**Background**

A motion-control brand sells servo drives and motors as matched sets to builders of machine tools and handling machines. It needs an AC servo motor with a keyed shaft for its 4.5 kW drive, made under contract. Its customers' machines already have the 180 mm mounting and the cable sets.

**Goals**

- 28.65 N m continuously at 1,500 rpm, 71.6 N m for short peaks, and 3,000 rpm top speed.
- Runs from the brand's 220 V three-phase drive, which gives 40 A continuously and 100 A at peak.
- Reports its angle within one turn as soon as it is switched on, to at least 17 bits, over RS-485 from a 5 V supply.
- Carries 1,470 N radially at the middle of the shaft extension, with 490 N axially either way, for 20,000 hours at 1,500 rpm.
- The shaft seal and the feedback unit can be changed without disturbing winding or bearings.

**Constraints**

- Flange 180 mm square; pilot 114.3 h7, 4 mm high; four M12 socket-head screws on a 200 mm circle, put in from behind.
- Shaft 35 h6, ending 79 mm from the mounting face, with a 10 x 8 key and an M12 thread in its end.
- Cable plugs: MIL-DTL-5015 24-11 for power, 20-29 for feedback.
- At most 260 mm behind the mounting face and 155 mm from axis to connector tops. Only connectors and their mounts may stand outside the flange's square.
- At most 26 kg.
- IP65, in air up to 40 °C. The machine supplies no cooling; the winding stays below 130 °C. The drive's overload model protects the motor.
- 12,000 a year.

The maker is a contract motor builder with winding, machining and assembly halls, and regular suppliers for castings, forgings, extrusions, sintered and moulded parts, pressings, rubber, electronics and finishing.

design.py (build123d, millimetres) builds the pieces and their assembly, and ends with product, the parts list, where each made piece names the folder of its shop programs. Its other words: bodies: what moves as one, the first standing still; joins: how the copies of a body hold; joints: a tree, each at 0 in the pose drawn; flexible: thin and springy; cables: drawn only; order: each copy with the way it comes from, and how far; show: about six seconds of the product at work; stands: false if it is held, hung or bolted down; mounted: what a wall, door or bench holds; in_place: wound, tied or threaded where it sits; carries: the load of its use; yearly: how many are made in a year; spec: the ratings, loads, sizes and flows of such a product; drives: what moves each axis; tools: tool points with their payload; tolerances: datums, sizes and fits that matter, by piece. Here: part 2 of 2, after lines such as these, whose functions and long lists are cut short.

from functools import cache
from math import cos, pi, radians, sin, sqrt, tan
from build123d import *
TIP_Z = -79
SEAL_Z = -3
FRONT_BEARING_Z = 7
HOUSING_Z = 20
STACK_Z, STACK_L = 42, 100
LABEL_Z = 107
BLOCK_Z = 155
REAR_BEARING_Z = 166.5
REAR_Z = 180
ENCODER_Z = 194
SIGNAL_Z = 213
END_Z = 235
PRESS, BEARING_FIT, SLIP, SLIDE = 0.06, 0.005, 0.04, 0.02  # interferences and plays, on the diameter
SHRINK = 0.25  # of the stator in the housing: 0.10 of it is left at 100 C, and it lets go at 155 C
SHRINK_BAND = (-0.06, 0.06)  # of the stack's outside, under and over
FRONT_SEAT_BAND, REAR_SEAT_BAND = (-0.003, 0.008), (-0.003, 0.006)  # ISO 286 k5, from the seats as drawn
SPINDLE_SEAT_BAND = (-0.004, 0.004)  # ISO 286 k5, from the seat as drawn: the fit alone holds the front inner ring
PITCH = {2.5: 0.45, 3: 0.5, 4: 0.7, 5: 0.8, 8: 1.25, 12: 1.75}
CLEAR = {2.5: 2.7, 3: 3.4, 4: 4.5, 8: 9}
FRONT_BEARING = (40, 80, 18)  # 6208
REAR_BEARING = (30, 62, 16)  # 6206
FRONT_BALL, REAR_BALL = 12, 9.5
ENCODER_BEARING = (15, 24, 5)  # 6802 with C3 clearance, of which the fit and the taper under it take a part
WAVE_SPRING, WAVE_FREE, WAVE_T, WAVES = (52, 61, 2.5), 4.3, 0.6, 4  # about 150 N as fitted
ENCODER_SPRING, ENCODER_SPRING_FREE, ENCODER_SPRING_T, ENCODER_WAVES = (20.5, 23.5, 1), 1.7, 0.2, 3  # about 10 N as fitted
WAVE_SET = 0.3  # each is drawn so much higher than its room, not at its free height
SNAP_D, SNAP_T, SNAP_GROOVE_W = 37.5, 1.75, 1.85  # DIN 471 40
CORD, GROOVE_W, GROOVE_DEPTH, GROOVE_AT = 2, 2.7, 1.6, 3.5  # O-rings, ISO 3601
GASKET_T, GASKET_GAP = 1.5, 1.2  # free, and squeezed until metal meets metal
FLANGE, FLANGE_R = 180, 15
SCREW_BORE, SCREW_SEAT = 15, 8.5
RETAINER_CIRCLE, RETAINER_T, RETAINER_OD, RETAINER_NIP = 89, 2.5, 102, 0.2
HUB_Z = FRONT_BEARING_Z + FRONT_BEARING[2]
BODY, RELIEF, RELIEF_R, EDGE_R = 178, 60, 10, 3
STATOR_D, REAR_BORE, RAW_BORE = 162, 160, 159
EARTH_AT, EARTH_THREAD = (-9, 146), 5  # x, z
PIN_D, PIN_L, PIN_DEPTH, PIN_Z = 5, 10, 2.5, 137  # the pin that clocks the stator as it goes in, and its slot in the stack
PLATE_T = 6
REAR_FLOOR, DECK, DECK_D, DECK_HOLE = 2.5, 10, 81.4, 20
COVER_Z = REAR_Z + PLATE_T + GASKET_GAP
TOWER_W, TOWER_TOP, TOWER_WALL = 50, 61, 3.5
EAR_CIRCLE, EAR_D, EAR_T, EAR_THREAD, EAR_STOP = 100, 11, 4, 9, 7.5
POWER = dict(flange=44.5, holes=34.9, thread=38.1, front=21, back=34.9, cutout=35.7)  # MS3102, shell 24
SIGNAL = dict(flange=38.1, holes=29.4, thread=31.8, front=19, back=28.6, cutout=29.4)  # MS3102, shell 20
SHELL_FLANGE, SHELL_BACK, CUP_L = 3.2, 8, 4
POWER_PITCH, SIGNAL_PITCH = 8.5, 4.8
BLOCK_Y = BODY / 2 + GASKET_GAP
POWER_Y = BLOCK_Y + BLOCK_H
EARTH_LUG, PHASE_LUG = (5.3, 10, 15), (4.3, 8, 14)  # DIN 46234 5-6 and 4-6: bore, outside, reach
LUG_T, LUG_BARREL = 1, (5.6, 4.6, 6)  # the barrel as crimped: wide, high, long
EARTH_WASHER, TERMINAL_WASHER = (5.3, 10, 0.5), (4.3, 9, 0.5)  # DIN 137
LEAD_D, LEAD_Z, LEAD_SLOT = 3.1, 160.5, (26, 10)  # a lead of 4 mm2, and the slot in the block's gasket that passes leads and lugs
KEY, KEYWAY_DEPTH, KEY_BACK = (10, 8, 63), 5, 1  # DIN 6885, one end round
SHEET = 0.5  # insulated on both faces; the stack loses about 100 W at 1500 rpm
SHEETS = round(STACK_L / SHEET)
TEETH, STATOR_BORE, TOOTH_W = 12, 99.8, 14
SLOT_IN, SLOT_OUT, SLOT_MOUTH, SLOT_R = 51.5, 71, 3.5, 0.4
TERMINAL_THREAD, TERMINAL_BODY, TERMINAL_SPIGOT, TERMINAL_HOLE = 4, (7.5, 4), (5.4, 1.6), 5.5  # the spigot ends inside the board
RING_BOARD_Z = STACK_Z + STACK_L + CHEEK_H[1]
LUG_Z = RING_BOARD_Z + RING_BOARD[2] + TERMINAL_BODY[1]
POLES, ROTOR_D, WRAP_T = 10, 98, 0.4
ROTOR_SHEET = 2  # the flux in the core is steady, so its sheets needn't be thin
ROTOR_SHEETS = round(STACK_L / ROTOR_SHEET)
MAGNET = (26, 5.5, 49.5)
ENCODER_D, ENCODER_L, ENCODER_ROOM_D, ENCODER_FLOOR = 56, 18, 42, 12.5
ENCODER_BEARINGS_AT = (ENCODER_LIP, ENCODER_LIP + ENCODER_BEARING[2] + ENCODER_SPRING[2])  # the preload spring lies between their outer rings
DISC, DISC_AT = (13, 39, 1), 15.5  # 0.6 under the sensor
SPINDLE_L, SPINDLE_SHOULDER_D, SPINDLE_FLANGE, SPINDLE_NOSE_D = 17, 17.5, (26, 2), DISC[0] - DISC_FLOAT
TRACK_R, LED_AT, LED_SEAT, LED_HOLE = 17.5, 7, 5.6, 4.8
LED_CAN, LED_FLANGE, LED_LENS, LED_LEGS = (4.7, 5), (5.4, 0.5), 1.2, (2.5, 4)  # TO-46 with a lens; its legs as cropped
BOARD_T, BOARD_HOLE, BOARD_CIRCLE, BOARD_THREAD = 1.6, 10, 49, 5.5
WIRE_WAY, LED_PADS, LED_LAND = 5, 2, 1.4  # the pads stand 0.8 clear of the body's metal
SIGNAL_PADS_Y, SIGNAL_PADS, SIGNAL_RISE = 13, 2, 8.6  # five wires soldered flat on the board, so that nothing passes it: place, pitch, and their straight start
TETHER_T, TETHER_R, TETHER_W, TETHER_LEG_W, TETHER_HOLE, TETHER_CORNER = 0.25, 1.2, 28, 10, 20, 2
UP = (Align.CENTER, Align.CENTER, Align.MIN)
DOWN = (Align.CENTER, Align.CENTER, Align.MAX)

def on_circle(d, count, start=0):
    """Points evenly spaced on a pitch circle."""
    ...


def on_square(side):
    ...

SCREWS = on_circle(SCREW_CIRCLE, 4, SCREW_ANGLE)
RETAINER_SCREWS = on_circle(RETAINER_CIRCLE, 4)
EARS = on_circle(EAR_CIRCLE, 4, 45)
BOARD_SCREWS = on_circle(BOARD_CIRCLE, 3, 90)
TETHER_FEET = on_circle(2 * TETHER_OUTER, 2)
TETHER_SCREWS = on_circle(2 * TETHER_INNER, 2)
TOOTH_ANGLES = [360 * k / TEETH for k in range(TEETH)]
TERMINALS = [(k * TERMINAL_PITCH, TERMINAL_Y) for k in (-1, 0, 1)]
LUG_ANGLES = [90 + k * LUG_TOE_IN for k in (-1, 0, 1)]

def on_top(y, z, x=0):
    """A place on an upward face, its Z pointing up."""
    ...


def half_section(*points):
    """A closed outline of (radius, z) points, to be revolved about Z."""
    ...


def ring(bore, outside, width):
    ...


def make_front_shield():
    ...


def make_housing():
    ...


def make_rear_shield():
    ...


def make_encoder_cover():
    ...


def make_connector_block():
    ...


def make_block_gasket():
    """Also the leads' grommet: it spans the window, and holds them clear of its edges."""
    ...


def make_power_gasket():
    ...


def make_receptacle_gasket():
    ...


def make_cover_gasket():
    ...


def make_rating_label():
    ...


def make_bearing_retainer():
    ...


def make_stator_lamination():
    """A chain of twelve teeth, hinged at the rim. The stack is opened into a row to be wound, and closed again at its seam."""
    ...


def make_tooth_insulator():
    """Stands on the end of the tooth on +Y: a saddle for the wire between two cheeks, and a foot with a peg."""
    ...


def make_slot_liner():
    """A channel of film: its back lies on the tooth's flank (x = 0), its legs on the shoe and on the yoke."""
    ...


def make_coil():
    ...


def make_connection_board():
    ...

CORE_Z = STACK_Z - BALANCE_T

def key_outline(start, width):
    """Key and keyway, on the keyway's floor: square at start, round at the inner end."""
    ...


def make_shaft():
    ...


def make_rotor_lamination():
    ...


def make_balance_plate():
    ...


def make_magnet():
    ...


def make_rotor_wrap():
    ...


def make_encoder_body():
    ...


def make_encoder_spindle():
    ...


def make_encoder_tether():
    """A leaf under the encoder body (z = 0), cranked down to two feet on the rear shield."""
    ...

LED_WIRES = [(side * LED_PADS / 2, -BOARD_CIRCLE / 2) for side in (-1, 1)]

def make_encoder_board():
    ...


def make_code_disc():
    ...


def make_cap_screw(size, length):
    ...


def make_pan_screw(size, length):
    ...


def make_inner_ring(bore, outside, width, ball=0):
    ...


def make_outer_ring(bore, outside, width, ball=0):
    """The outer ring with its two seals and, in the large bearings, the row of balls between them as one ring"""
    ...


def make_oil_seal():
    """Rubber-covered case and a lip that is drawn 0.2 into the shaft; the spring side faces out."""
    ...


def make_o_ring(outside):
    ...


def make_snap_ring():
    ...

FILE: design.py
def make_wave_spring(bore, outside, fitted, strip, waves):
    swing, steps = (fitted - strip + WAVE_SET) / 2, 12 * waves
    heights = [(fitted - strip) / 2 + swing * cos(2 * pi * waves * k / steps) for k in range(steps)]
    wave = lambda d: Edge.make_spline([Vector(*xy, z) for xy, z in zip(on_circle(d, steps), heights)], periodic=True, parameters=list(range(steps + 1)))
    with BuildPart() as spring:
        add(Solid.extrude(Face.make_surface_from_curves(wave(bore), wave(outside)), (0, 0, strip)))
    return spring.part


def make_stator_pin():
    """Its three raised ridges are drawn as a plain press fit"""
    with BuildPart() as pin:
        Cylinder((PIN_D + PRESS) / 2, PIN_L, align=UP)
        chamfer(pin.edges().filter_by(GeomType.CIRCLE), 0.3)
    return pin.part


def make_earth_washer():
    return ring(*EARTH_WASHER)


def make_terminal_washer():
    return ring(*TERMINAL_WASHER)


def make_phase_terminal():
    """A tapped bush that is soldered onto the connection board (z = 0), its spigot in a plated hole."""
    with BuildPart() as terminal:
        Cylinder(TERMINAL_BODY[0] / 2, TERMINAL_BODY[1], align=UP)
        Cylinder(TERMINAL_SPIGOT[0] / 2, TERMINAL_SPIGOT[1], align=DOWN)
        Hole(TERMINAL_THREAD / 2)
    return terminal.part


def make_key():
    with BuildPart() as key:
        extrude(key_outline(TIP_Z + KEY_BACK, KEY[0]), KEY[1], dir=(1, 0, 0))
        chamfer(key.edges().group_by(Axis.X)[0] + key.edges().group_by(Axis.X)[-1], 0.4)
    return key.part


# Contacts as x, y, diameter: insert 24-11 has three of size 8 between six of size 12, insert 20-29 seventeen of size 16.
POWER_PINS = [(i * POWER_PITCH, j * POWER_PITCH, 2.4 if j else 3.6) for j in (-1, 0, 1) for i in (-1, 0, 1)]
SIGNAL_PINS = [((i - (count - 1) / 2) * SIGNAL_PITCH, j * SIGNAL_PITCH, 1.6) for j, count in zip(range(-2, 3), (2, 4, 5, 4, 2)) for i in range(count)]


def make_receptacle(shell, pins):
    """MS3102 box receptacle, its flange on z = 0: coupling thread, keyed mouth, pins and solder cups."""
    r, top, floor, thread_pitch = shell["thread"] / 2, SHELL_FLANGE + shell["front"], SHELL_FLANGE + 5, 25.4 / 18
    ridges = [(r - sink, top - (k + part) * thread_pitch) for k in range(11) for sink, part in ((0.7, 0), (0, 0.4), (0, 0.6))]
    with BuildPart() as receptacle:
        with BuildSketch():
            RectangleRounded(shell["flange"], shell["flange"], 4)
            with Locations(on_square(shell["holes"])):
                Circle(CLEAR[3] / 2, mode=Mode.SUBTRACT)
        extrude(amount=SHELL_FLANGE)
        revolve(half_section((0, floor), (r - 2.5, floor), (r - 2.5, top), *ridges, (r - 0.7, top - 11 * thread_pitch), (r - 0.7, 1),
                             (shell["back"] / 2, 1), (shell["back"] / 2, -SHELL_BACK), (0, -SHELL_BACK)), Axis.Z)
        with Locations((0, 2.8 - r, floor)):
            Box(2, 2, top - floor - 1, align=UP)
        for x, y, d in pins:
            with Locations((x, y, floor)):
                Cylinder(d / 2, top - floor - 2, align=UP)
            with Locations((x, y, -SHELL_BACK)):
                Cylinder(d / 2 + 0.6, CUP_L, align=DOWN)
        fillet(receptacle.edges().filter_by_position(Axis.Z, top - 2.005, top - 1.995), 0.7)
    return receptacle.part


def make_lug(bore, outside, reach):
    """Ring terminal, its crimp barrel along X."""
    width, height, length = LUG_BARREL
    with BuildPart() as lug:
        with BuildSketch():
            Circle(outside / 2)
            Rectangle(reach, width - 1, align=(Align.MIN, Align.CENTER))
            Circle(bore / 2, mode=Mode.SUBTRACT)
        extrude(amount=LUG_T)
        with BuildSketch(Plane.YZ.offset(reach)):
            RectangleRounded(width, height, 2, align=(Align.CENTER, Align.MIN))
        extrude(amount=-length)
    return lug.part


def make_led():
    """A point source behind a lens, which makes its light parallel."""
    (can, height), lens = LED_CAN, LED_CAN[0] / 2 - 0.3
    with BuildPart() as led:
        Cylinder(can / 2, height, align=UP)
        Cylinder(LED_FLANGE[0] / 2, LED_FLANGE[1], align=UP)
        with Locations((0, 0, height)):
            Cylinder(lens, LED_LENS, align=UP)
        fillet(led.edges().group_by(Axis.Z)[-1], LED_LENS - 0.1)
        with GridLocations(LED_LEGS[0], 0, 2, 1):
            Box(0.5, 0.5, LED_LEGS[1], align=DOWN)
    return led.part


if __name__ == "__main__":
    motor = Plane((0, 0, FLANGE / 2), x_dir=(-1, 0, 0), z_dir=(0, 1, 0)).location
    at = lambda z, xy=(0, 0), turn=0: motor * Location((*xy, z), (0, 0, turn))
    turned_over = Rot(0, 180, 0)
    squeeze = (GASKET_T + GASKET_GAP) / 2
    encoder_bearings = [at(ENCODER_Z + z) for z in ENCODER_BEARINGS_AT]
    lugs = [at(LUG_Z, xy, angle) for xy, angle in zip(TERMINALS, LUG_ANGLES)]
    board_top = ENCODER_Z + ENCODER_L + BOARD_T
    earth = motor * on_top(BODY / 2, EARTH_AT[1], EARTH_AT[0])

    stator_lamination, rotor_lamination = make_stator_lamination(), make_rotor_lamination()
    insulator, liner, coil, magnet = make_tooth_insulator(), make_slot_liner(), make_coil(), make_magnet()
    balance_plate = make_balance_plate()
    terminal, phase_lug = make_phase_terminal(), make_lug(*PHASE_LUG)
    terminal_washer, terminal_screw = make_terminal_washer(), make_pan_screw(TERMINAL_THREAD, 6)
    small_inner, small_outer = make_inner_ring(*ENCODER_BEARING), make_outer_ring(*ENCODER_BEARING)
    front_screw, rear_screw, retainer_screw = make_cap_screw(8, 25), make_cap_screw(8, 20), make_cap_screw(4, 12)
    cover_screw, block_screw, receptacle_screw = make_cap_screw(4, 12), make_cap_screw(3, 35), make_cap_screw(3, 8)
    tether_screw, board_screw = make_pan_screw(3, 5), make_pan_screw(2.5, 6)

    assembly = Compound(children=[
        at(0) * make_front_shield(),  # Front shield-1
        at(HOUSING_Z) * make_housing(),  # Housing-1
        at(REAR_Z) * make_rear_shield(),  # Rear shield-1
        *[at(SCREW_SEAT, xy) * turned_over * front_screw for xy in SCREWS],  # Front screw
        *[at(REAR_Z + PLATE_T, xy) * rear_screw for xy in SCREWS],  # Rear screw
        at(HOUSING_Z + GROOVE_AT) * make_o_ring(STATOR_D),  # Front O-ring-1
        at(REAR_Z - GROOVE_AT) * make_o_ring(REAR_BORE),  # Rear O-ring-1
        at(SEAL_Z) * make_oil_seal(),  # Oil seal-1
        at(FRONT_BEARING_Z) * make_outer_ring(*FRONT_BEARING, FRONT_BALL),  # Front bearing outer ring-1
        at(FRONT_BEARING_Z) * make_inner_ring(*FRONT_BEARING, FRONT_BALL),  # Front bearing inner ring-1
        at(HUB_Z) * make_bearing_retainer(),  # Bearing retainer-1
        *[at(HUB_Z + RETAINER_T, xy) * retainer_screw for xy in RETAINER_SCREWS],  # Retainer screw
        at(REAR_BEARING_Z) * make_outer_ring(*REAR_BEARING, REAR_BALL),  # Rear bearing outer ring-1
        at(REAR_BEARING_Z) * make_inner_ring(*REAR_BEARING, REAR_BALL),  # Rear bearing inner ring-1
        at(REAR_BEARING_Z + REAR_BEARING[2]) * make_wave_spring(*WAVE_SPRING, WAVE_T, WAVES),  # Wave spring-1
        motor * on_top(BODY / 2, LABEL_Z) * make_rating_label(),  # Rating label-1
        *[at(STACK_Z + k * SHEET) * stator_lamination for k in range(SHEETS)],  # Stator lamination
        motor * on_top(STATOR_D / 2 - PIN_DEPTH, PIN_Z) * make_stator_pin(),  # Stator pin-1
        *[at(STACK_Z + STACK_L, turn=a) * insulator for a in TOOTH_ANGLES],  # Tooth insulator
        *[at(STACK_Z, turn=a) * turned_over * insulator for a in TOOTH_ANGLES],  # Tooth insulator
        *[at(STACK_Z + STACK_L / 2, turn=a) * Rot(0, flip, 0) * Pos(TOOTH_W / 2, SLOT_IN) * liner for flip in (0, 180) for a in TOOTH_ANGLES],  # Slot liner
        *[at(STACK_Z, turn=a) * coil for a in TOOTH_ANGLES],  # Coil
        at(RING_BOARD_Z) * make_connection_board(),  # Connection board-1
        *[at(LUG_Z - TERMINAL_BODY[1], xy) * terminal for xy in TERMINALS],  # Phase terminal
        *[place * phase_lug for place in lugs],  # Phase lug
        *[place * Pos(0, 0, LUG_T) * terminal_washer for place in lugs],  # Terminal washer
        *[place * Pos(0, 0, LUG_T + TERMINAL_WASHER[2]) * terminal_screw for place in lugs],  # Terminal screw
        earth * make_lug(*EARTH_LUG),  # Earth lug-1
        earth * Pos(0, 0, LUG_T) * make_earth_washer(),  # Earth washer-1
        earth * Pos(0, 0, LUG_T + EARTH_WASHER[2]) * make_pan_screw(EARTH_THREAD, 10),  # Earth screw-1
        motor * on_top(BLOCK_Y - squeeze, BLOCK_Z) * make_block_gasket(),  # Block gasket-1
        motor * on_top(BLOCK_Y, BLOCK_Z) * make_connector_block(),  # Connector block-1
        motor * on_top(POWER_Y - squeeze, BLOCK_Z) * make_power_gasket(),  # Power gasket-1
        motor * on_top(POWER_Y, BLOCK_Z) * make_receptacle(POWER, POWER_PINS),  # Power receptacle-1
        *[motor * on_top(POWER_Y + SHELL_FLANGE, BLOCK_Z + z, x) * block_screw for x, z in on_square(POWER["holes"])],  # Block screw
        at(0) * make_shaft(),  # Shaft-1
        at(0) * make_key(),  # Key-1
        at(FRONT_BEARING_Z - SNAP_T) * make_snap_ring(),  # Snap ring-1
        *[at(STACK_Z + k * ROTOR_SHEET) * rotor_lamination for k in range(ROTOR_SHEETS)],  # Rotor lamination
        *[at(z) * balance_plate for z in (CORE_Z, STACK_Z + STACK_L)],  # Balance plate
        *[at(STACK_Z + STACK_L / 2 + row * MAGNET[2], turn=360 * k / POLES) * magnet for row in (-1, 0) for k in range(POLES)],  # Magnet
        at(STACK_Z) * make_rotor_wrap(),  # Rotor wrap-1
        at(ENCODER_Z) * make_encoder_body(),  # Encoder body-1
        *[place * small_outer for place in encoder_bearings],  # Encoder bearing outer ring
        *[place * small_inner for place in encoder_bearings],  # Encoder bearing inner ring
        encoder_bearings[0] * Pos(0, 0, ENCODER_BEARING[2]) * make_wave_spring(*ENCODER_SPRING, ENCODER_SPRING_T, ENCODER_WAVES),  # Encoder spring-1
        at(ENCODER_Z) * make_encoder_spindle(),  # Encoder spindle-1
        at(ENCODER_Z + DISC_AT) * make_code_disc(),  # Code disc-1
        at(ENCODER_Z + SPINDLE_L) * make_cap_screw(4, 16),  # Centre screw-1
        at(ENCODER_Z + LED_AT, (0, -TRACK_R)) * make_led(),  # Encoder LED-1
        at(ENCODER_Z + ENCODER_L) * make_encoder_board(),  # Encoder board-1
        *[at(board_top, xy) * board_screw for xy in BOARD_SCREWS],  # Board screw
        at(ENCODER_Z) * make_encoder_tether(),  # Encoder tether-1
        *[at(ENCODER_Z - TETHER_T, xy) * turned_over * tether_screw for xy in TETHER_SCREWS],  # Tether screw
        *[at(REAR_Z + DECK + TETHER_T, xy) * tether_screw for xy in TETHER_FEET],  # Tether screw
        at(COVER_Z - squeeze) * make_cover_gasket(),  # Cover gasket-1
        at(COVER_Z) * make_encoder_cover(),  # Encoder cover-1
        *[at(COVER_Z + EAR_T, xy) * cover_screw for xy in EARS],  # Cover screw
        motor * on_top(TOWER_TOP - squeeze, SIGNAL_Z) * make_receptacle_gasket(),  # Receptacle gasket-1
        motor * on_top(TOWER_TOP, SIGNAL_Z) * make_receptacle(SIGNAL, SIGNAL_PINS),  # Encoder receptacle-1
        *[motor * on_top(TOWER_TOP + SHELL_FLANGE, SIGNAL_Z + z, x) * receptacle_screw for x, z in on_square(SIGNAL["holes"])],  # Receptacle screw
    ])


def heading(x, y, z):
    """A direction of the motor's own frame in the product's."""
    return [-x, z, y]


def world(x, y, z):
    return heading(x, y + FLANGE / 2, z)


def copies(name, last, first=1):
    return [f"{name}-{k}" for k in range(first, last + 1)]


def made(folder, material, finish, **more):
    return {"folder": folder, "material": material, "finish": finish, **more}


def put(names, way, travel):
    return {"put": [names] if isinstance(names, str) else names, "from": way, "travel": travel}


def wire(d, colour, *through):
    return {"d": d, "finish": f"{colour} plastic", "through": [["frame", world(*point), way] for point, way in through]}


FRONT, REAR, ABOVE, BELOW, LEFT, RIGHT = [0, -1, 0], [0, 1, 0], [0, 0, 1], [0, 0, -1], [-1, 0, 0], [1, 0, 0]
BLACK = "#232326 paint"
POWER_CUPS, SIGNAL_CUPS = POWER_Y - SHELL_BACK - CUP_L, TOWER_TOP - SHELL_BACK - CUP_L
BOARD_TOP = ENCODER_Z + ENCODER_L + BOARD_T
EARTH_BEND, SIGNAL_BEND = 10, 5


def phase_lead(k, colour):
    """From its lug straight up through the window to its cup: 33 long, and held at both ends, far from all that turns."""
    (x, y), (c, s), reach = TERMINALS[k + 1], on_circle(2, 1, LUG_ANGLES[k + 1])[0], PHASE_LUG[2]
    return wire(LEAD_D, colour, ((x + reach * c, y + reach * s, LUG_Z + LUG_BARREL[1] / 2), heading(c, s, 0)),
                ((k * POWER_PITCH, BLOCK_Y - GASKET_GAP / 2, LEAD_Z), heading(0, 1, -1)), ((k * POWER_PITCH, POWER_CUPS, BLOCK_Z), ABOVE))


def earth_lead():
    """One turn round the phase leads lets the block hang beside its place while the lug is screwed down."""
    x, z, r = EARTH_AT[0] + EARTH_LUG[2], EARTH_AT[1], EARTH_BEND
    y = POWER_CUPS - r + 0.3
    return wire(LEAD_D, "green", ((x, BODY / 2 + LUG_BARREL[1] / 2, z), LEFT), ((x + r, y - 1, z + r), REAR), ((-2.5, y, BLOCK_Z + 1.5 * r), RIGHT),
                ((-POWER_PITCH - 1.5 * LEAD_D, y, BLOCK_Z + 0.5), heading(1, 0, -2)), ((-POWER_PITCH, POWER_CUPS, BLOCK_Z - POWER_PITCH), ABOVE))


def signal_wire(k, colour):
    """Soldered at both ends, and folded over the encoder, so that the cover can hang above it while its screws are turned."""
    x, cup, low, fold, r = k * SIGNAL_PADS, k * SIGNAL_PITCH, SIGNAL_CUPS - 3 * SIGNAL_BEND, ENCODER_Z + 3, SIGNAL_BEND
    top = BOARD_TOP + SIGNAL_RISE
    return wire(1.3, colour, ((x, SIGNAL_PADS_Y, BOARD_TOP), REAR), ((x, SIGNAL_PADS_Y, top), REAR), ((x, (SIGNAL_PADS_Y + low) / 2, top + 8), ABOVE), ((x, low, top), FRONT),
                ((cup, low, fold), FRONT), ((cup, low + r, fold - r), ABOVE), ((cup, low + 2 * r, fold), REAR),
                ((cup, low + 2 * r, SIGNAL_Z - r), REAR), ((cup, SIGNAL_CUPS, SIGNAL_Z), ABOVE))


# Screws that go in with a removable thread lock, by the copy that has their thread
LOCKED = {
    "Housing-1": copies("Front screw", 4) + copies("Rear screw", 4) + copies("Block screw", 4),
    "Front shield-1": copies("Retainer screw", 4),
    "Rear shield-1": copies("Cover screw", 4) + copies("Tether screw", 4, 3),
    "Encoder cover-1": copies("Receptacle screw", 4),
    "Encoder body-1": copies("Board screw", 3) + copies("Tether screw", 2),
    "Shaft-1": ["Centre screw-1"],
}

product = {
    "name": "AC servo motor, 180 frame, 4.5 kW",
    "yearly": 12000,
    "pieces": {
        "Front shield": made("front_shield", "aluminium A356", "aluminium", inside=BLACK),  # black but for its machined faces, the flange's edges too
        "Housing": made("housing", "aluminium 6063-T6", BLACK),
        "Rear shield": made("rear_shield", "aluminium A380", BLACK),
        "Encoder cover": made("encoder_cover", "aluminium A380", BLACK),
        "Connector block": made("connector_block", "aluminium A380", BLACK),
        "Shaft": made("shaft", "steel C45", "steel"),
        "Bearing retainer": made("bearing_retainer", "structural steel S355", "zinc steel"),
        "Stator lamination": made("stator_lamination", "electrical steel M400-50A", "steel"),
        "Rotor lamination": made("rotor_lamination", "steel DC01", "steel"),
        "Tooth insulator": made("tooth_insulator", "PBT-GF30 V0", "#e6dcc0 plastic"),
        "Slot liner": made("slot_liner", "PET", "white plastic"),
        "Coil": made("coil", "copper", "copper", flexible=True),  # enamelled wire, pliable only until it is varnished
        "Connection board": made("connection_board", "FR4", "green plastic"),
        "Balance plate": made("balance_plate", "stainless steel 304", "stainless steel"),
        "Encoder body": made("encoder_body", "aluminium 6061-T6", "aluminium"),
        "Encoder spindle": made("encoder_spindle", "stainless steel 303", "stainless steel"),
        "Encoder tether": made("encoder_tether", "stainless spring steel 301", "stainless steel"),
        "Encoder board": made("encoder_board", "FR4", "green plastic"),
        "Block gasket": made("block_gasket", "rubber NBR", "black rubber"),
        "Power gasket": made("power_gasket", "rubber NBR", "black rubber"),
        "Receptacle gasket": made("receptacle_gasket", "rubber NBR", "black rubber"),
        "Cover gasket": made("cover_gasket", "rubber NBR", "black rubber"),
        "Rating label": made("rating_label", "PET", "#b4b4b8 plastic"),
        "Magnet": {"bought": "NdFeB loaf magnet N45SH 26 x 5.5 x 49.5", "material": "NdFeB", "finish": "nickel", "grams": 47},
        "Rotor wrap": {"bought": "glass-fibre banding tape 0.2 x 20, two layers in epoxy", "material": "glass fibre", "finish": "#d9cf9f plastic", "grams": 23},
        "Front bearing outer ring": {"bought": "ball bearing 6208-2RS 40 x 80 x 18", "material": "steel", "finish": "steel", "grams": 250},
        "Front bearing inner ring": {"bought": "ball bearing 6208-2RS 40 x 80 x 18", "material": "steel", "finish": "steel", "grams": 120},
        "Rear bearing outer ring": {"bought": "ball bearing 6206-2RS 30 x 62 x 16", "material": "steel", "finish": "steel", "grams": 135},
        "Rear bearing inner ring": {"bought": "ball bearing 6206-2RS 30 x 62 x 16", "material": "steel", "finish": "steel", "grams": 65},
        "Encoder bearing outer ring": {"bought": "ball bearing 6802-ZZ C3 15 x 24 x 5", "material": "steel", "finish": "steel"},
        "Encoder bearing inner ring": {"bought": "ball bearing 6802-ZZ C3 15 x 24 x 5", "material": "steel", "finish": "steel"},
        "Oil seal": {"bought": "radial shaft seal DIN 3760 A 40 x 62 x 7 NBR", "material": "rubber NBR", "finish": "black rubber", "grams": 18},
        "Front O-ring": {"bought": f"ORING {STATOR_D - 2 * CORD}x{CORD}"},
        "Rear O-ring": {"bought": f"ORING {REAR_BORE - 2 * CORD}x{CORD}"},
        "Snap ring": {"bought": "circlip DIN 471 40 x 1.75", "material": "spring steel", "finish": "blackened steel", "grams": 6, "flexible": True},
        "Wave spring": {"bought": f"bearing preload wave washer 61 x 52 x 0.6, free height {WAVE_FREE}", "material": "spring steel", "finish": "blackened steel", "grams": 4, "flexible": True},
        "Encoder spring": {"bought": f"bearing preload wave washer 23.5 x 20.5 x 0.2, free height {ENCODER_SPRING_FREE}",
                           "material": "spring steel", "finish": "blackened steel", "grams": 0.2, "flexible": True},
        "Stator pin": {"bought": "grooved pin ISO 8740 5 x 10", "material": "steel", "finish": "steel", "grams": 1.5},
        "Key": {"bought": "parallel key DIN 6885 AB 10 x 8 x 63", "material": "steel C45", "finish": "steel", "grams": 39},
        "Power receptacle": {"bought": "box receptacle MS3102A24-11P, 9 pins, 500 V 46 A", "material": "aluminium", "finish": BLACK, "grams": 75},
        "Encoder receptacle": {"bought": "box receptacle MS3102A20-29P, 17 pins", "material": "aluminium", "finish": BLACK, "grams": 48},
        "Earth lug": {"bought": "earth ring terminal DIN 46234 5-6, M5", "material": "copper", "finish": "tin", "grams": 2},
        "Earth washer": {"bought": "DIN137 M5"},
        "Phase terminal": {"bought": "solder-in board terminal M4, 50 A", "material": "brass", "finish": "tin", "grams": 1.2,
                           "threads": [{"male": False, "d": TERMINAL_THREAD, "pitch": PITCH[TERMINAL_THREAD], "from": [0, 0, TERMINAL_BODY[1]], "to": [0, 0, -TERMINAL_SPIGOT[1]]}]},
        "Phase lug": {"bought": "ring terminal DIN 46234 4-6, M4", "material": "copper", "finish": "tin", "grams": 1.5},
        "Terminal washer": {"bought": "DIN137 M4"},  # captive on its screw
        "Terminal screw": {"bought": "ISO7045 M4x6"},
        "Code disc": {"bought": "absolute glass encoder disc 39 x 13 x 1, three nonius tracks of 1024, 1023 and 992 lines", "material": "glass", "finish": "clear", "grams": 3},
        "Encoder LED": {"bought": "collimated point-source encoder LED, 850 nm, 50 mA, TO-46 with lens and isolated can", "material": "glass", "finish": "clear", "grams": 0.3},
        "Front screw": {"bought": "ISO4762 M8x25", "finish": "blackened steel"},
        "Rear screw": {"bought": "ISO4762 M8x20", "finish": "blackened steel"},
        "Retainer screw": {"bought": "ISO4762 M4x12"},
        "Cover screw": {"bought": "ISO4762 M4x12", "finish": "blackened steel"},
        "Centre screw": {"bought": "ISO4762 M4x16"},
        "Block screw": {"bought": "ISO4762 M3x35", "finish": "blackened steel"},
        "Receptacle screw": {"bought": "ISO4762 M3x8", "finish": "blackened steel"},
        "Earth screw": {"bought": "ISO7045 M5x10"},
        "Tether screw": {"bought": "ISO7045 M3x5"},
        "Board screw": {"bought": "ISO7045 M2.5x6"},
    },
    "bodies": {
        "frame": ["Front shield-1"],
        "rotor": ["Shaft-1", "Key-1", "Snap ring-1", "Front bearing inner ring-1", "Rear bearing inner ring-1", "Rotor wrap-1", "Encoder spindle-1", "Code disc-1", "Centre screw-1",
                  *copies("Rotor lamination", ROTOR_SHEETS), *copies("Balance plate", 2), *copies("Magnet", 2 * POLES), *copies("Encoder bearing inner ring", 2)],
    },

    "joins": [
        # the stack is laser-welded down the back of each tooth, and along its seam once it is wound and closed
        *[[f"Stator lamination-{k}", f"Stator lamination-{k + 1}", "weld"] for k in range(1, SHEETS)],
        # a shrink fit, which carries the torque and the heat and presses the teeth's joints shut
        *[[sheet, "Housing-1", "press"] for sheet in copies("Stator lamination", SHEETS)],
        ["Stator pin-1", "Housing-1", "press"],
        # pegs locate the insulators and the coils trap them and the liners; the glue is the impregnating varnish
        *[[name, f"Stator lamination-{SHEETS}", "glue"] for name in copies("Tooth insulator", TEETH)],
        *[[name, "Stator lamination-1", "glue"] for name in copies("Tooth insulator", 2 * TEETH, TEETH + 1)],
        *[[f"{name}-{k + 1}", f"Coil-{k % TEETH + 1}", "glue"] for name in ("Slot liner", "Tooth insulator") for k in range(2 * TEETH)],
        *[[name, "Connection board-1", "solder"] for name in copies("Coil", TEETH) + copies("Phase terminal", 3)],
        *[[name, "Shaft-1", "press"] for name in copies("Rotor lamination", ROTOR_SHEETS) + copies("Balance plate", 2)],  # on the knurl
        *[[f"Magnet-{k + 1}", f"Rotor lamination-{(1 if k < POLES else 3) * ROTOR_SHEETS // 4 + 1}", "glue"] for k in range(2 * POLES)],
        *[[name, "Rotor wrap-1", "glue"] for name in copies("Magnet", 2 * POLES)],
        ["Front bearing inner ring-1", "Shaft-1", "press"],
        ["Rear bearing inner ring-1", "Shaft-1", "press"],
        ["Key-1", "Shaft-1", "press"],  # between the keyway's flanks only
        ["Snap ring-1", "Shaft-1", "snap"],
        ["Oil seal-1", "Front shield-1", "press"],
        ["Rating label-1", "Housing-1", "glue"],
        *[[name, "Encoder body-1", "glue"] for name in copies("Encoder bearing outer ring", 2)],  # it cures under the spring's preload
        *[[name, "Encoder spindle-1", "press"] for name in copies("Encoder bearing inner ring", 2)],
        ["Code disc-1", "Encoder spindle-1", "glue"],
        ["Encoder LED-1", "Encoder body-1", "glue"],
        *[[screw, host, "glue"] for host, screws in LOCKED.items() for screw in screws],  # thread lock, which a key undoes
    ],
    "tolerances": {
        "Shaft": {"features": [{"at": [FRONT_BEARING[0] / 2, 0, FRONT_BEARING_Z + FRONT_BEARING[2] / 2], "size": FRONT_SEAT_BAND},
                               {"at": [REAR_BEARING[0] / 2, 0, REAR_BEARING_Z + REAR_BEARING[2] / 2], "size": REAR_SEAT_BAND}]},
        "Encoder spindle": {"features": [{"at": [ENCODER_BEARING[0] / 2, 0, ENCODER_BEARINGS_AT[0] + ENCODER_BEARING[2] / 2], "size": SPINDLE_SEAT_BAND}]},
        "Stator lamination": {"features": [{"at": [0, 0, SHEET / 2], "d": STATOR_D + SHRINK, "size": SHRINK_BAND}]},
    },
    "joints": [{"name": "shaft", "type": "hinge", "on": "frame", "moves": "rotor", "at": world(0, 0, FRONT_BEARING_Z), "axis": FRONT}],
    "drives": [{"joint": "shaft", "by": ["Coil-1", "Magnet-1"], "rated": 28.65, "peak": 71.6, "speed": 3000 * 6, "brake": False}],
    "tools": [{"on": "Shaft-1", "at": world(0, 0, TIP_Z / 2), "payload_kg": 150}],
    "stands": False,
    "mounted": ["Front shield-1"],  # bolted to the machine by its flange
    "carries": [{"on": ["Shaft-1"], "newtons": 1470}, {"on": ["Shaft-1"], "newtons": 490, "way": REAR}],
    # Power: 3 x 220 V from the servo drive, 32.5 A rated and 82 A peak, on pins D, E, F of the power receptacle; the red, white and black
    #   leads (4 mm2, FEP) end in lugs on the terminals U, V, W of the connection board, which joins the coils in star.
    #   Pin G earths the housing by the green lead; shields, block, cover and both shells are screwed to it on seats that are left bare.
    # Encoder: 5 V, 0.1 A from the drive on pins S and R of the encoder receptacle, RS-485 data on A and B, shield on L; five wires reach
    #   pads on the board. The board makes its own 3.3 V and feeds the LED by two wires. Its angle is absolute within a turn,
    #   so the drive knows where the poles stand as soon as it is switched on.
    # There is no brake or fan. Breaker, overload trip, stop button and safe torque off are in the drive's cabinet.
    "cables": [
        *[phase_lead(k, colour) for k, colour in zip((-1, 0, 1), ("red", "white", "black"))],
        earth_lead(),
        *[signal_wire(k, colour) for k, colour in zip(range(-2, 3), ("brown", "blue", "white", "red", "grey"))],
        *[wire(0.8, colour, ((x * LED_LEGS[0] / LED_PADS, -TRACK_R, ENCODER_Z + LED_AT - LED_LEGS[1]), FRONT), ((x, -TRACK_R, ENCODER_Z + 0.5), FRONT), ((x, (y - TRACK_R) / 2, ENCODER_Z - 3), BELOW),
               ((x, y, ENCODER_Z + 0.5), REAR), ((x, y, ENCODER_Z + ENCODER_L), REAR)) for (x, y), colour in zip(LED_WIRES, ("black", "red"))],
    ],
    "order": [
        {"group": "terminal board", "steps": [{"put": ["Connection board-1"]}, put(copies("Phase terminal", 3), REAR, 10)]},
        {"group": "stator", "steps": [
            {"put": ["Stator lamination-1"]},
            *[put(sheet, REAR, 2) for sheet in copies("Stator lamination", SHEETS, 2)],
            put(copies("Slot liner", 2 * TEETH), REAR, 110),
            put(copies("Tooth insulator", TEETH), REAR, 20),
            put(copies("Tooth insulator", 2 * TEETH, TEETH + 1), FRONT, 20),
            # the chain is opened into a row, with 17 between its shoes for the winding nozzle, then closed on a mandrel and welded at its seam
            {"put": copies("Coil", TEETH), "in_place": "wound"},
            put("@terminal board", REAR, 20),  # the whole is then dipped in varnish, its terminals capped, and baked
        ]},
        # at 150 C the housing's bore is 0.24 wider than the cold stack
        {"group": "wound housing", "steps": [{"put": ["Housing-1"]}, put("Stator pin-1", ABOVE, 15), put("@stator", FRONT, 150)]},
        {"group": "core", "steps": [{"put": ["Rotor lamination-1"]}, *[put(sheet, REAR, 2) for sheet in copies("Rotor lamination", ROTOR_SHEETS, 2)]]},
        {"group": "rotor", "steps": [
            {"put": ["Shaft-1"]},
            put("Balance plate-1", REAR, 170),
            put("@core", REAR, 170),
            put(copies("Magnet", POLES), REAR, 170),
            put(copies("Magnet", 2 * POLES, POLES + 1), REAR, 120),
            put("Balance plate-2", REAR, 70),
            {"put": ["Rotor wrap-1"], "in_place": "wound"},
            put(["Rear bearing inner ring-1", "Rear bearing outer ring-1"], REAR, 45),
        ]},
        {"group": "rear end", "steps": [{"put": ["Rear shield-1"]}, put("Wave spring-1", FRONT, 25), put("Rear O-ring-1", FRONT, 20)]},
        # the spindle stands on its nose, and a sleeve on the inner ring presses the rear bearing home to the shoulder
        {"group": "encoder spindle", "steps": [{"put": ["Encoder spindle-1"]}, put(["Encoder bearing outer ring-2", "Encoder bearing inner ring-2"], FRONT, 20)]},
        {"group": "encoder", "steps": [
            {"put": ["Encoder body-1"]},
            put(["Encoder bearing outer ring-1", "Encoder bearing inner ring-1"], REAR, 25),
            put("Encoder spring-1", REAR, 25),
            put("Encoder LED-1", FRONT, 20),
            put("@encoder spindle", REAR, 25),  # a stepped sleeve backs the front inner ring and sets its depth; the rear outer ring slides into its glue
            put("Code disc-1", REAR, 15),  # turned under a microscope and nudged until its tracks run true within 0.005, then cured by UV light
            put("Encoder board-1", REAR, 15),
            put(copies("Board screw", 3), REAR, 20),
            put("Encoder tether-1", FRONT, 10),
            put(copies("Tether screw", 2), FRONT, 15),
        ]},
        {"group": "cover", "steps": [
            {"put": ["Encoder cover-1"]},
            put("Receptacle gasket-1", ABOVE, 10),
            put("Encoder receptacle-1", ABOVE, 25),
            put(copies("Receptacle screw", 4), ABOVE, 35),
            put("Cover gasket-1", FRONT, 10),
        ]},
        {"put": ["Front shield-1"]},
        put(["Front bearing outer ring-1", "Front bearing inner ring-1"], REAR, 30),
        put("Bearing retainer-1", REAR, 15),
        put(copies("Retainer screw", 4), REAR, 20),
        put("Front O-ring-1", REAR, 15),
        put("@rotor", REAR, 120),  # a sleeve through the seal's bore backs the inner ring
        put("Snap ring-1", FRONT, 95),
        put("@wound housing", REAR, 195),
        put(copies("Front screw", 4), FRONT, 45),
        # the power receptacle comes with its four leads and their lugs, threaded through its gasket and the block
        put("Block gasket-1", ABOVE, 15),
        put("Earth lug-1", ABOVE, 15),
        put("Earth washer-1", ABOVE, 15),
        put("Earth screw-1", ABOVE, 20),
        put("Connector block-1", ABOVE, 20),
        put("Power gasket-1", ABOVE, 15),
        put("Power receptacle-1", ABOVE, 25),
        put(copies("Block screw", 4), ABOVE, 60),
        put(copies("Phase lug", 3), REAR, 20),  # they hang in through the window, in plain sight from the open rear
        put(copies("Terminal washer", 3), REAR, 20),
        put(copies("Terminal screw", 3), REAR, 25),
        put("@rear end", REAR, 45),
        put(copies("Rear screw", 4), REAR, 50),
        put("Oil seal-1", FRONT, 90),
        # the taper may seat at any angle: at the final test the encoder's angle to the back-EMF is measured and stored in its flash
        put("@encoder", REAR, 35),  # its cover is already soldered to it by the five wires, and hangs on a hook above it
        put("Centre screw-1", REAR, 35),
        put(copies("Tether screw", 4, 3), REAR, 40),
        put("@cover", REAR, 45),
        put(copies("Cover screw", 4), REAR, 60),
        put("Key-1", LEFT, 20),
        put("Rating label-1", ABOVE, 60),
    ],
    "show": [
        {"move": {"shaft": -90}, "seconds": 0.8},
        {"move": {"shaft": -180}, "seconds": 0.8},
        {"move": {"shaft": 0}, "seconds": 1},
        {"move": {"shaft": 1440}, "seconds": 3.5, "steady": True},
    ],
    "spec": {"size": [FLANGE, END_Z - TIP_Z, 230], "grams": 23500, "volts": 220, "watts": 4500, "ip": 65,
             "mates": [["Front shield-1", "PCD 200"], ["Shaft-1", "M12"]], "loads": [{"joint": "shaft", "newton_metres": 71.6}]},
}
